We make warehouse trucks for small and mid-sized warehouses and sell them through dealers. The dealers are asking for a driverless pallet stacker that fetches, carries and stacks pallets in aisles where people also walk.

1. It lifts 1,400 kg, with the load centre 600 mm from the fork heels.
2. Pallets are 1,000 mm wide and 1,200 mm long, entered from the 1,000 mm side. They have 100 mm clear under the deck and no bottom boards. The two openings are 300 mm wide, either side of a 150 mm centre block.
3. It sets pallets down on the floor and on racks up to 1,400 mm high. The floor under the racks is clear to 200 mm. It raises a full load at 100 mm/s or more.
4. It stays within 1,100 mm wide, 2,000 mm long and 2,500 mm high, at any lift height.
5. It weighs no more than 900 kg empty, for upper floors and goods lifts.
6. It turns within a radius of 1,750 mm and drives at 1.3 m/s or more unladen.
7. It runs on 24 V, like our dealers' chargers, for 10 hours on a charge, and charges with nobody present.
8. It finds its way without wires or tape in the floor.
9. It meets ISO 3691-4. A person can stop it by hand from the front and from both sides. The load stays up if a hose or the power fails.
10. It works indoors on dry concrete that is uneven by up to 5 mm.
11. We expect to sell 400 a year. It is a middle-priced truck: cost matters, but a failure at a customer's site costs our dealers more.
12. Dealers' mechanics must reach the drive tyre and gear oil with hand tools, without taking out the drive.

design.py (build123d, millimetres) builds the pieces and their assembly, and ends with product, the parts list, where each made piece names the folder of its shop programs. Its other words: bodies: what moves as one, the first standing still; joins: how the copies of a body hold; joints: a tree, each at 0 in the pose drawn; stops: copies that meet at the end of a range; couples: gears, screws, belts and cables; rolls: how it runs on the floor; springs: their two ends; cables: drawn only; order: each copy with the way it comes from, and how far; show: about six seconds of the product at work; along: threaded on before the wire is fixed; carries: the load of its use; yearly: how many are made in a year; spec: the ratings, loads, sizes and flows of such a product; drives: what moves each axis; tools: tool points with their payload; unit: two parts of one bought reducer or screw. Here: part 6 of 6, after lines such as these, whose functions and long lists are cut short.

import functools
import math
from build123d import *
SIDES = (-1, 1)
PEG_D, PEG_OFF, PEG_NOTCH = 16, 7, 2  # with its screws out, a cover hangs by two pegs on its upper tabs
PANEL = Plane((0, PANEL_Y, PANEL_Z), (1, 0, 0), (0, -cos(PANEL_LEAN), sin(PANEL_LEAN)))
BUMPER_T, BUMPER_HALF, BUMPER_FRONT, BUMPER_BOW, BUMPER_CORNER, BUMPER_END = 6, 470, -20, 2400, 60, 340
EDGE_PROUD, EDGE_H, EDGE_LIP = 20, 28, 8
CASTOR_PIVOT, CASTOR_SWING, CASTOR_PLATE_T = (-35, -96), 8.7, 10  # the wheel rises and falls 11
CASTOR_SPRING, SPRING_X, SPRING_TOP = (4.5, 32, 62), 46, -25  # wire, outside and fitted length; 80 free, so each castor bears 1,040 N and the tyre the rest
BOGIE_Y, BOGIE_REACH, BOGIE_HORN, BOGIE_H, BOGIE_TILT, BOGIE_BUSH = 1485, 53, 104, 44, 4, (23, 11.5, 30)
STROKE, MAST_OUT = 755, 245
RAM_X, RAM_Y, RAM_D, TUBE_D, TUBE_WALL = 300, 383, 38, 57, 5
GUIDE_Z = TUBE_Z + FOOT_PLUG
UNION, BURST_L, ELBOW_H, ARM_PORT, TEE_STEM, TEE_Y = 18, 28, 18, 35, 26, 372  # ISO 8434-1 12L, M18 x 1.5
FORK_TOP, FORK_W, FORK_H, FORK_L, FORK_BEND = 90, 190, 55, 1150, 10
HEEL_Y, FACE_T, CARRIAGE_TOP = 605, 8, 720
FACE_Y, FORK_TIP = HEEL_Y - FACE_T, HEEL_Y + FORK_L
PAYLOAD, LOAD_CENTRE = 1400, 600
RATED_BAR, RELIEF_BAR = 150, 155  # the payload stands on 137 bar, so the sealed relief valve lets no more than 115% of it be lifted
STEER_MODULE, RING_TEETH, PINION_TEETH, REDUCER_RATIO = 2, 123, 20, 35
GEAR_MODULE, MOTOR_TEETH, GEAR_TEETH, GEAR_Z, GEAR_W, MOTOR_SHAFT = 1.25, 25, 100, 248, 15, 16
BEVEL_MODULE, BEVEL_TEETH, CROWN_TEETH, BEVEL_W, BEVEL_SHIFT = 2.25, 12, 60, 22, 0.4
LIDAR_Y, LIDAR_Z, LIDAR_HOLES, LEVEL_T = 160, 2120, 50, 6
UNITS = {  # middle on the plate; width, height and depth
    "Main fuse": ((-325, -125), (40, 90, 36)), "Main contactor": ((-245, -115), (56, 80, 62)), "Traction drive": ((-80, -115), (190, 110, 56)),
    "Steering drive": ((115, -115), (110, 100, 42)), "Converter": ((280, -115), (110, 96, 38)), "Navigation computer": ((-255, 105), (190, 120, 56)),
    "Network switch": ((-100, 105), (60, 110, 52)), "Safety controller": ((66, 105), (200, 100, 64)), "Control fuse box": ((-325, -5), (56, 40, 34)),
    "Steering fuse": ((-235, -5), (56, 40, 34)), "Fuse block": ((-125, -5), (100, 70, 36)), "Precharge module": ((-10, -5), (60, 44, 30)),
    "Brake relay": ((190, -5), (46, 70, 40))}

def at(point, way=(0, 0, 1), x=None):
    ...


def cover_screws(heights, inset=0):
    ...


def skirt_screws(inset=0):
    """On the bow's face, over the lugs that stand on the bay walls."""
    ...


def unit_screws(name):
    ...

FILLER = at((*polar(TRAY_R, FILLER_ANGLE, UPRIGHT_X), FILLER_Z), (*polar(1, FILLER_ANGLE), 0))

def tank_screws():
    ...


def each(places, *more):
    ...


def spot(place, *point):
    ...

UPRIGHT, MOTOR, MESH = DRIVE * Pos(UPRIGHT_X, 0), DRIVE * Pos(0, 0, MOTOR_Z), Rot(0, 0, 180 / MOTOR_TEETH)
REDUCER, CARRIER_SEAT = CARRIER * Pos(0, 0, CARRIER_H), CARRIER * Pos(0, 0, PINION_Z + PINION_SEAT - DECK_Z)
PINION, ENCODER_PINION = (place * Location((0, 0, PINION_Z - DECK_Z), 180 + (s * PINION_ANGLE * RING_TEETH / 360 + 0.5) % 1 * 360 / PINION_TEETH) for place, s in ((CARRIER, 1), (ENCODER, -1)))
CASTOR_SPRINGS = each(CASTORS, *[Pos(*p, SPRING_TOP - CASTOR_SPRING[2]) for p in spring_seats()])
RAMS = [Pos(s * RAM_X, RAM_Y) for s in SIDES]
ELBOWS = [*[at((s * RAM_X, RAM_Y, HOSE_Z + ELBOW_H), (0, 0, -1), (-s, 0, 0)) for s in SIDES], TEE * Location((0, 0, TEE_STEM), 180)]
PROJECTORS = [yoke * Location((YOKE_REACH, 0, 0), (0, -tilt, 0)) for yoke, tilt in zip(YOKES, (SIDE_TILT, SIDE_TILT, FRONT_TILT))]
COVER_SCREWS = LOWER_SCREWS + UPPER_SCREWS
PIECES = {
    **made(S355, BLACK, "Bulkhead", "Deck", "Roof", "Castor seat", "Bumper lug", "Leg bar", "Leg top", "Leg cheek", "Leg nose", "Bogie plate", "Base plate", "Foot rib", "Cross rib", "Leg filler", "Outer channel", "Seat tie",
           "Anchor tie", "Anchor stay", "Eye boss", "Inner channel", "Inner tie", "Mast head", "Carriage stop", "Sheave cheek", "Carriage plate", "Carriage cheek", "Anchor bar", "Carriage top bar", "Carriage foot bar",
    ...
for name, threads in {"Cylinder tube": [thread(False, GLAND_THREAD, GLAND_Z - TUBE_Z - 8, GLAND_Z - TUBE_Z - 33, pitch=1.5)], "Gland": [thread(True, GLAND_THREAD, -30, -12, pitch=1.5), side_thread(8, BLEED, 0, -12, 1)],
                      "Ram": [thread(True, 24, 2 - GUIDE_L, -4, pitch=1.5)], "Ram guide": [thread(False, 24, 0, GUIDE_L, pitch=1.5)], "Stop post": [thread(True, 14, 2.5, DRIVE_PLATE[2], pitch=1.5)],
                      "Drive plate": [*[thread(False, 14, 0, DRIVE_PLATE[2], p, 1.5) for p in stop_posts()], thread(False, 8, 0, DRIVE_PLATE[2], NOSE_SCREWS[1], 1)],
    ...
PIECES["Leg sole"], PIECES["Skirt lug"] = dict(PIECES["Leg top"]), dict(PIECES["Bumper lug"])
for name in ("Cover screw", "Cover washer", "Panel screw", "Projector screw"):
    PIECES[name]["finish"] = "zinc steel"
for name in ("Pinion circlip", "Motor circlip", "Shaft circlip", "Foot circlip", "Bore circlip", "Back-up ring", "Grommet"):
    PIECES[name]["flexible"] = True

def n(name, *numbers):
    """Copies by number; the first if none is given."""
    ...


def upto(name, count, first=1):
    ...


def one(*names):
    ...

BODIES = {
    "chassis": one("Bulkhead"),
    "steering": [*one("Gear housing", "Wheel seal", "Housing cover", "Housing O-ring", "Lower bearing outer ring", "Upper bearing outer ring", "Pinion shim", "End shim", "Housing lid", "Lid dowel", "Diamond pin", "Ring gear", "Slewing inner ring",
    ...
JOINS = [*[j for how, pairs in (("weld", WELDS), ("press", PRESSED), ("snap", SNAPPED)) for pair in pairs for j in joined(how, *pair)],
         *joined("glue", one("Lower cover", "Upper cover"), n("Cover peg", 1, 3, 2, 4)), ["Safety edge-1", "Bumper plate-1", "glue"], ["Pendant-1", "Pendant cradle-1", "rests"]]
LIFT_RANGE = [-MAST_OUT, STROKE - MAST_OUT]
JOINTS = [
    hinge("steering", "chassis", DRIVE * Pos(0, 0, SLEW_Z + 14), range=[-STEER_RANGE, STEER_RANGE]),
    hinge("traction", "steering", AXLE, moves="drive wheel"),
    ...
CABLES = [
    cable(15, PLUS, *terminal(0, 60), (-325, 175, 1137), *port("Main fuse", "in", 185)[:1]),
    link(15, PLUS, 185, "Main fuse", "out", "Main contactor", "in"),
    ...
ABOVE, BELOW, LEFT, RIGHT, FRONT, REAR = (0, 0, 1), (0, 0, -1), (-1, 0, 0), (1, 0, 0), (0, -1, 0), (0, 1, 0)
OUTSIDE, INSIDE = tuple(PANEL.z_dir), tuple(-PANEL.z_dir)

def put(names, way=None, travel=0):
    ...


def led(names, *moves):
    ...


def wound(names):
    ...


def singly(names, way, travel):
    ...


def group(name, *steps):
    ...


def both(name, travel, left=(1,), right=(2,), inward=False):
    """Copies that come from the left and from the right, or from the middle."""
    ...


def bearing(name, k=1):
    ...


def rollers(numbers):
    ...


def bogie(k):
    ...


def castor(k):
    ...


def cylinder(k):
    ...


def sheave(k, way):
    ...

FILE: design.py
def scanner(k, side):
    return [group(f"scanner {k}", put(f"{side} scanner bracket-1"), put([f"Safety scanner-{k}", f"Scanner window-{k}"], BELOW, 40), put(upto("Scanner screw", 4 * k, 4 * k - 3), ABOVE, 20)),
            put(f"@scanner {k}", FRONT, 260), *singly(n("Bracket screw", 2 * k - 1, 2 * k), BELOW, 30)]


def turned_in(name, places, travel, first=1):
    """Screws that each come along their own axis."""
    return [put(f"{name}-{k}", place.z_axis.direction, travel) for k, place in enumerate(places, first)]


ORDER = [
    # the chassis is welded and coated
    *[group(f"leg {k}", put(f"Leg top-{k}"), *both("Leg bar", 20, (2 * k - 1,), (2 * k,)), put(f"Leg filler-{k}", BELOW, 60), put(f"Leg sole-{k}", BELOW, 20), *both("Leg cheek", 20, (2 * k - 1,), (2 * k,)),
            put(f"Leg nose-{k}", REAR, 30)) for k in (1, 2)],
    put("Bulkhead-1"), *singly(["@leg 1", "@leg 2"], REAR, 50), put("Base plate-1", ABOVE, 500), put(upto("Foot rib", 4), BELOW, 90), put("Cross rib-1", BELOW, 90),
    put(upto("Outer channel", 2), ABOVE, 60), put("Seat tie-1", ABOVE, 1100), put("Deck-1", FRONT, 60), put(upto("Castor seat", 2), FRONT, 60), put("Back panel-1", ABOVE, 60),
    put(upto("Bay wall", 2), FRONT, 330), put(upto("Anchor stay", 2), REAR, 180), put("Anchor tie-1", ABOVE, 410),
    put("Left side-1", LEFT, 60), put("Right side-1", RIGHT, 60), group("shelf", put("Shelf-1"), put("Loom hanger-1", BELOW, 20)), put("@shelf", FRONT, 300),
    put("Roof-1", ABOVE, 60), put(upto("Eye boss", 2), ABOVE, 30), put("Brow-1", ABOVE, 30),
    put(upto("Bumper lug", 6), BELOW, 50), put(upto("Skirt lug", 4), FRONT, 40), put(upto("Cover tab", 8), FRONT, 40),
    # its cable ways are lined
    wound([*upto("Shelf trim", 2), "Wall trim-1", *upto("Deck trim", 2)]), led("Cable bush-1", (0, -400, 0)), led("Cable bush-2", (0, 0, 20), (0, -400, 0)),
    # what goes through the back wall
    put("Hose tee-1", REAR, 60), put("Tee nut-1", FRONT, 30), put(["Hose elbow-3", "Elbow nut-3"], FRONT, 15), put("Sounder-1", REAR, 30), put("Sounder nut-1", FRONT, 20),
    # passive wheels
    *bogie(1), *bogie(2), put(upto("Axle set screw", 12, 9), BELOW, 30), *castor(1), *castor(2),
    # the drive unit is built aside and lifted in
    group("drive unit", put("Gear housing-1"), put("Taper bearing cup-1", LEFT, 40), put("Taper bearing cup-2", RIGHT, 100), put("Taper bearing cone-1", LEFT, 40), put("Wheel seal-1", LEFT, 20),
          put("Wheel shaft-1", LEFT, 130), put("Cone spacer-1", RIGHT, 110), put("Taper bearing cone-2", RIGHT, 100), put("Crown shim-1", RIGHT, 70),
          put("Crown wheel-1", RIGHT, 80), put("Shaft washer-1", RIGHT, 60), put("Shaft nut-1", RIGHT, 60),
          group("upright shaft", put("Bevel pinion-1"), put("Lower bearing inner ring-1", ABOVE, 100), put("Gear spacer-1", ABOVE, 80), put("Upright key-1", RIGHT, 20), put("First gear-1", ABOVE, 60),
                put("Grease ring-1", ABOVE, 20), put("Upper bearing inner ring-1", ABOVE, 20)),
          put("Pinion shim-1", ABOVE, 80), put("Lower bearing outer ring-1", ABOVE, 80), put("@upright shaft", ABOVE, 130), group("housing cover", put("Housing cover-1"), put("Housing O-ring-1", LEFT, 15)), put("@housing cover", RIGHT, 30),
          put(upto("Housing cover screw", 6), RIGHT, 30), put("Oil plug-1", RIGHT, 20), put("Level plug-1", FILLER.z_axis.direction, 15),
          put(one("Lid dowel", "Diamond pin"), ABOVE, 30), put("Housing lid-1", ABOVE, 40), put(upto("Lid screw", 3), ABOVE, 35), put("Upper bearing outer ring-1", ABOVE, 20), put("End shim-1", ABOVE, 10),
          put("Ring gear-1", ABOVE, 30), put(upto("Ring gear screw", 6), ABOVE, 50),
          group("wheel", put("Wheel hub-1"), put("Tyre-1", LEFT, 100)), put("@wheel", LEFT, 160), put(upto("Hub lock washer", 6), LEFT, 15), put(upto("Hub screw", 6), LEFT, 35),
          group("drive plate", put("Drive plate-1"), put(upto("Drive dowel", 2), ABOVE, 20),
                group("pinion carrier", put("Pinion carrier-1"), put("Needle bearing-1", BELOW, 25), put(bearing("Carrier bearing"), ABOVE, 20)), put("@pinion carrier", ABOVE, 50),
                put("Steering pinion-1", BELOW, 95), put("Pinion circlip-1", ABOVE, 15),
                group("reducer", put(one("Steering reducer", "Reducer output", "Reducer input")), put("Pinion key-1", PINION.x_axis.direction, 12)), put("@reducer", ABOVE, 45), put(upto("Reducer screw", 4), BELOW, 105),
                put(one("Steering encoder", "Encoder shaft"), ABOVE, 70), put(upto("Encoder screw", 3), BELOW, 30), put("Encoder pinion-1", BELOW, 40),
                put("Encoder pin-1", ENCODER_PINION.x_axis.direction, 30), put(upto("Stop post", 2), BELOW, 25), put(one("Slewing outer ring", "Slewing inner ring"), BELOW, 70), put(upto("Outer ring screw", 8), BELOW, 45),
                group("steering motor", put(one("Steering motor", "Steering rotor")), put("Gear key-2", REDUCER.x_axis.direction, 20)), put("@steering motor", ABOVE, 45), put(upto("Steering motor screw", 4), ABOVE, 110), put("Zero switch-1", ABOVE, 70), put("Zero switch nut-1", ABOVE, 40)),
          put("@drive plate", ABOVE, 60), group("motor adapter", put("Motor adapter-1"), put("Breather-1", RIGHT, 15)), put("@motor adapter", ABOVE, 40), put(upto("Inner ring screw", 8), ABOVE, 65),
          group("traction motor", put(one("Traction motor", "Traction rotor")), put("Gear key-1", MESH.x_axis.direction, 20), put("Motor pinion-1", BELOW, 30), put("Motor circlip-1", BELOW, 15)),
          put("@traction motor", ABOVE, 120), put(upto("Motor screw", 4), ABOVE, 160), put("Brake key-1", MESH.x_axis.direction, 20), put(one("Brake disc", "Brake"), ABOVE, 40), put("Loom bracket-1", ABOVE, 20),
          put([*one("Brake screw"), *upto("Long brake screw", 2)], ABOVE, 75)),
    put("@drive unit", BELOW, 600), led(upto("Drive screw", 8), (0, 0, 255), (0, -400, 0)),
    *[put(names, way, 30) for k, way in ((1, FRONT), (2, ABOVE)) for names in ([f"Loom clip-{k}", f"Clip liner-{k}"], f"Clip washer-{k}", f"Clip screw-{k}")],
    # cylinders, then the inner mast with its carriage
    cylinder(1), cylinder(2), put("@cylinder 1", ABOVE, 1130), put("@cylinder 2", ABOVE, 1130), put(upto("Foot circlip", 2), BELOW, 50),
    *[put([f"Hose elbow-{k}", f"Elbow nut-{k}"], BELOW, 15) for k in (1, 2)],
    put("Height encoder-1", ABOVE, 30), put(upto("Height encoder screw", 2), ABOVE, 25),
    put(n("Anchor nut", 1, 3), ABOVE, 20), put(upto("Chain anchor", 2), ABOVE, 90), put(n("Anchor nut", 2, 4), BELOW, 60), put("Loop bracket-1", BELOW, 20), put(n("Loop screw", 1, 2), BELOW, 45),
    *[group(f"fork {k}", put(f"Fork-{k}"), put(f"Fork nose-{k}", BELOW, 40), put(f"Lead conduit-{k}", BELOW, 40)) for k in (1, 2)],
    group("carriage", put("Carriage plate-1"), put(upto("Fork rib", 4), FRONT, 40), *singly(["@fork 1", "@fork 2"], ABOVE, 80), put("Anchor bar-1", FRONT, 60), put("Carriage top bar-1", FRONT, 40),
          put("Carriage foot bar-1", FRONT, 70), put(upto("Carriage cheek", 2), FRONT, 150), *both("Roller stub", 30, (5, 6), (7, 8)), *rollers((5, 6, 7, 8)), put(upto("Tip photocell", 2), REAR, 70), put(upto("Heel switch", 2), REAR, 70),
          put(upto("Sensor nut", 4), FRONT, 60), put("Wire clip-1", BELOW, 20), put(n("Anchor nut", 5, 7), ABOVE, 20), put(n("Chain anchor", 3, 4), ABOVE, 90), put(n("Anchor nut", 6, 8), BELOW, 60),
          put(upto("Cable bush", 6, 3), ABOVE, 20), put("Loop bracket-2", BELOW, 20), put(n("Loop screw", 3, 4), BELOW, 45)),
    group("inner mast", put("Mast head-1"), put(upto("Sheave cheek", 4), REAR, 60), put(upto("Inner channel", 2), REAR, 40), put(upto("Inner tie", 2), FRONT, 40), put(upto("Carriage stop", 2), ABOVE, 80),
          *both("Roller stub", 30, (1, 2), (3, 4)), *rollers((1, 2, 3, 4)), *sheave(1, LEFT), *sheave(2, RIGHT), put("@carriage", BELOW, 900)),
    put("@inner mast", ABOVE, 1450), put(upto("Ram washer", 2), ABOVE, 15), put(upto("Ram screw", 2), ABOVE, 30),
    # pack, battery and electrics
    group("power pack", put(one("Valve block", "Pump motor", "Oil tank")), put(upto("Pump screw", 4), ABOVE, 210), *turned_in("Tank screw", tank_screws(), 20), put("Filler cap-1", ABOVE, 20)),
    put("@power pack", ABOVE, 320), led(upto("Pack screw", 4), (0, 0, -325), (0, -400, 0)), put(upto("Clamp nut", 4, 3), ABOVE, 15), put(upto("Clamp rod", 2), ABOVE, 40), led(upto("Clamp nut", 2), (0, 0, -60), (0, -400, 0)),
    put("Battery-1", FRONT, 300), put("Battery clamp-1", ABOVE, 30), put(upto("Clamp lock nut", 2), ABOVE, 25),
    group("charging plate", put("Charge pad-1"), put(upto("Charge bar", 2), RIGHT, 20), put(upto("Charge stud", 4), RIGHT, 45), put(upto("Charge washer", 4), LEFT, 15), put(upto("Charge nut", 4), LEFT, 25),
          put(upto("Terminal screw", 2), RIGHT, 60), *[put(upto(name, 2), LEFT, 50) for name in ("Charge sleeve", "Charge lug", "Terminal washer", "Terminal spring washer", "Terminal nut")]), put("@charging plate", RIGHT, 40),
    put(upto("Charge pad washer", 4), RIGHT, 15), put(upto("Charge pad screw", 4), RIGHT, 30), put(upto("Plate spacer", 6), FRONT, 20),
    group("electrical plate", put("Electrical plate-1"), wound(["Wall trim-2"]), put(one(*UNITS), FRONT, 30), put(upto("Unit screw", sum(len(unit_screws(name)) for name in UNITS)), FRONT, 20), put(upto("Board standoff", 6), FRONT, 15),
          put("IO board-1", FRONT, 20), put(upto("Board screw", 6), FRONT, 15)),
    put("@electrical plate", FRONT, 200), put(upto("Plate screw", 6), FRONT, 20),
    # skirt, sensors, lamps and bumper
    group("skirt", put("Skirt-1"), put("Skirt ledge-1", BELOW, 20), put("Skirt apron-1", BELOW, 20)), put("@skirt", FRONT, 260), *turned_in("Skirt screw", skirt_screws(), 25),
    *scanner(1, "Left"), *scanner(2, "Right"), group("bumper", put("Bumper plate-1"), put("Safety edge-1", FRONT, 400)), put("@bumper", BELOW, 70), put(upto("Bumper screw", 6), BELOW, 25),
    put(upto("Eye bolt", 2), ABOVE, 30), *both("Status lamp", 30), *both("Lamp nut", 20, inward=True),

    put(["Stop button-2", "Stop button head-2"], LEFT, 30), put(["Stop button-3", "Stop button head-3"], RIGHT, 30), *both("Stop contacts", 25, (2,), (3,), inward=True),
    group("post", put("Post-1"), put("Post foot-1", BELOW, 20), put("Post cap-1", ABOVE, 20), put("Lidar guard-1", ABOVE, 20), *both("Lamp arm", 30), *both("Lamp yoke", 30), put("Lamp yoke-3", FRONT, 30),
          wound(one("Cap trim")), *both("Grommet", 15), put("Grommet-3", FRONT, 15), put("Pendant socket-1", RIGHT, 25), led("Socket nut-1", (-25, 0, 0), (0, 0, -280)),
          *[put([f"Line projector-{k}", f"Projector lens-{k}"], way, 80) for k, way in ((1, LEFT), (2, RIGHT), (3, FRONT))],
          *turned_in("Projector screw", each(PROJECTORS, *[at((0, 0, 0), (0, s, 0)) for s in SIDES]), 20),
          put(upto("Antenna", 2), ABOVE, 30), put(upto("Antenna nut", 2), BELOW, 20), put(upto("Levelling stud", 3), ABOVE, 20), put(upto("Levelling nut", 3), ABOVE, 75), put(upto("Levelling nut", 6, 4), ABOVE, 30),
          group("lidar", put("Levelling plate-1"), put(one("Lidar", "Lidar window", "Lidar cap"), ABOVE, 20), put(upto("Lidar screw", 4), BELOW, 20)), put("@lidar", ABOVE, 70), put(upto("Levelling nut", 9, 7), ABOVE, 20)),
    put("@post", ABOVE, 100), put(upto("Post screw", 4), ABOVE, 25),
    # covers
    group("control panel", put("Control panel-1"), put("Pendant cradle-1", OUTSIDE, 20), put(one("Touchscreen", "Screen glass"), OUTSIDE, 55), put("Screen clamp-1", INSIDE, 50), put(one("Stop button", "Stop button head"), OUTSIDE, 25),
          put(one("Key switch", "Switch key"), OUTSIDE, 25), put(one("Reset button", "Reset button cap"), OUTSIDE, 25), put(one("Stop contacts", "Key contacts", "Reset contacts"), INSIDE, 25)),
    group("lower cover", put("Lower cover-1"), *both("Cover peg", 10, (1,), (3,), inward=True)),
    group("upper cover", put("Upper cover-1"), *both("Cover peg", 10, (2,), (4,), inward=True), put("@control panel", OUTSIDE, 120), put(upto("Panel screw", 4), OUTSIDE, 25), put(upto("Panel washer", 4), INSIDE, 20), put(upto("Panel nut", 4), INSIDE, 20)),
    *[led(f"@{name} cover", (0, 0, PEG_NOTCH + 0.5), (0, -220, 0)) for name in ("lower", "upper")], *[step for name in ("Cover washer", "Cover screw") for step in turned_in(name, cover_screws(COVER_SCREWS), 20)],
    led(one("Pendant", "Pendant grip", "Pendant tail"), PANEL.y_dir * 16, PANEL.z_dir * 120), put("Pendant plug-1", RIGHT, 25)]

GEARING, STEER_GEARING = GEAR_TEETH / MOTOR_TEETH * CROWN_TEETH / BEVEL_TEETH, REDUCER_RATIO * RING_TEETH / PINION_TEETH
RAM_AREA = 2 * math.pi * RAM_D ** 2 / 4

product = {
    "name": "Driverless pallet stacker",
    "yearly": 400,
    "pieces": PIECES,
    "bodies": BODIES,
    "joins": JOINS,
    "joints": JOINTS,
    "stops": [{"joint": "lift", "at": LIFT_RANGE[0], "between": ["Ram guide-1", "Cylinder foot-1"]}, {"joint": "lift", "at": LIFT_RANGE[1], "between": ["Ram guide-1", "Gland-1"]},
              *[{"joint": f"castor arm {k}", "at": s * CASTOR_SWING, "between": [f"Castor arm-{k}", f"Castor fork-{k}"]} for k in (1, 2) for s in SIDES],
              *[{"joint": f"bogie {k}", "at": s * BOGIE_TILT, "between": [f"Bogie plate-{2 * k}", stop]} for k in (1, 2) for s, stop in zip(SIDES, (f"Leg bar-{2 * k}", f"Leg nose-{k}"))]],
    "springs": [{"copy": f"Castor spring-{k + 1}", "from": [f"castor arm {k // 2 + 1}", list(place.position)], "to": [f"castor {k // 2 + 1}", list(spot(place, 0, 0, CASTOR_SPRING[2]))]} for k, place in enumerate(CASTOR_SPRINGS)],
    "couples": [
        {"follows": "upright shaft", "drive": "traction", "ratio": CROWN_TEETH / BEVEL_TEETH, "between": ["Bevel pinion-1", "Crown wheel-1"]},
        {"follows": "traction rotor", "drive": "upright shaft", "ratio": -GEAR_TEETH / MOTOR_TEETH, "between": ["Motor pinion-1", "First gear-1"]},
        {"follows": "steering pinion", "drive": "steering", "ratio": -RING_TEETH / PINION_TEETH, "between": ["Steering pinion-1", "Ring gear-1"]},
        {"follows": "encoder pinion", "drive": "steering", "ratio": -RING_TEETH / PINION_TEETH, "between": ["Encoder pinion-1", "Ring gear-1"]},
        {"follows": "steering rotor", "drive": "steering pinion", "ratio": REDUCER_RATIO, "between": ["Reducer input-1", "Reducer output-1"], "unit": True},
        {"follows": "carriage", "drive": "lift", "ratio": 1, "cable": True}],
    "drives": [
        {"joint": "traction", "by": one("Traction motor", "Traction rotor"), "rated": round(5 * GEARING * 0.92), "peak": round(12.5 * GEARING * 0.92), "speed": 750, "brake": True},
        {"joint": "steering", "by": one("Steering motor", "Steering rotor"), "rated": round(1.27 * STEER_GEARING * 0.85), "peak": round(2.5 * STEER_GEARING * 0.85), "speed": round(18000 / STEER_GEARING)},
        {"joint": "lift", "by": one("Cylinder tube", "Ram"), "rated": round(RATED_BAR / 10 * RAM_AREA, -2), "peak": round(RELIEF_BAR / 10 * RAM_AREA, -2), "speed": 58, "brake": True}],  # both rams together; their brake is the check valve
    "tools": [{"on": "Fork-1", "at": [0, HEEL_Y + LOAD_CENTRE, FORK_TOP + 2 * MAST_OUT], "payload_kg": PAYLOAD}],
    "rolls": {"along": [0, -1, 0], "driven_by": "traction",
              "wheels": [["traction", "Tyre-1"], *[[f"load wheel {k}", f"Load wheel-{k}"] for k in range(1, 5)], *[[f"castor wheel {k}", f"Castor wheel-{k}"] for k in (1, 2)]]},
    "cables": CABLES,
    "order": ORDER,
    "carries": [{"on": upto("Fork", 2), "newtons": round(9.81 * PAYLOAD)}],
    "show": [{"move": {"lift": LIFT_RANGE[0]}, "seconds": 1}, {"move": {"traction": -400}, "seconds": 1.3}, {"move": {"lift": LIFT_RANGE[1]}, "seconds": 1.8}, {"move": {"lift": 0}, "seconds": 1},
             {"move": {"traction": 0}, "seconds": 1.2}, {"move": {"steering": 110}, "seconds": 0.8}, {"move": {"steering": 0}, "seconds": 0.7}],
    "spec": {"size": [2 * (BUMPER_HALF + EDGE_PROUD), FORK_TIP - BUMPER_FRONT + EDGE_PROUD, LIDAR_Z + 117], "volts": 24, "run_hours": 10,
             "loads": [{"in": "Cylinder tube-1", "bar": 180}, {"joint": "traction", "newton_metres": round(12.5 * GEARING)}],  # the cylinder's rating; the motor's peak, which is above the brake
             "flows": [{"of": "oil", "bar": 180, "in": list(spot(ELBOWS[0], ARM_PORT - 5, 0, ELBOW_H)), "out": list(spot(RAMS[0], 0, 0, GUIDE_Z + 20)), "bore": 8}],
             "grams": 700000}}
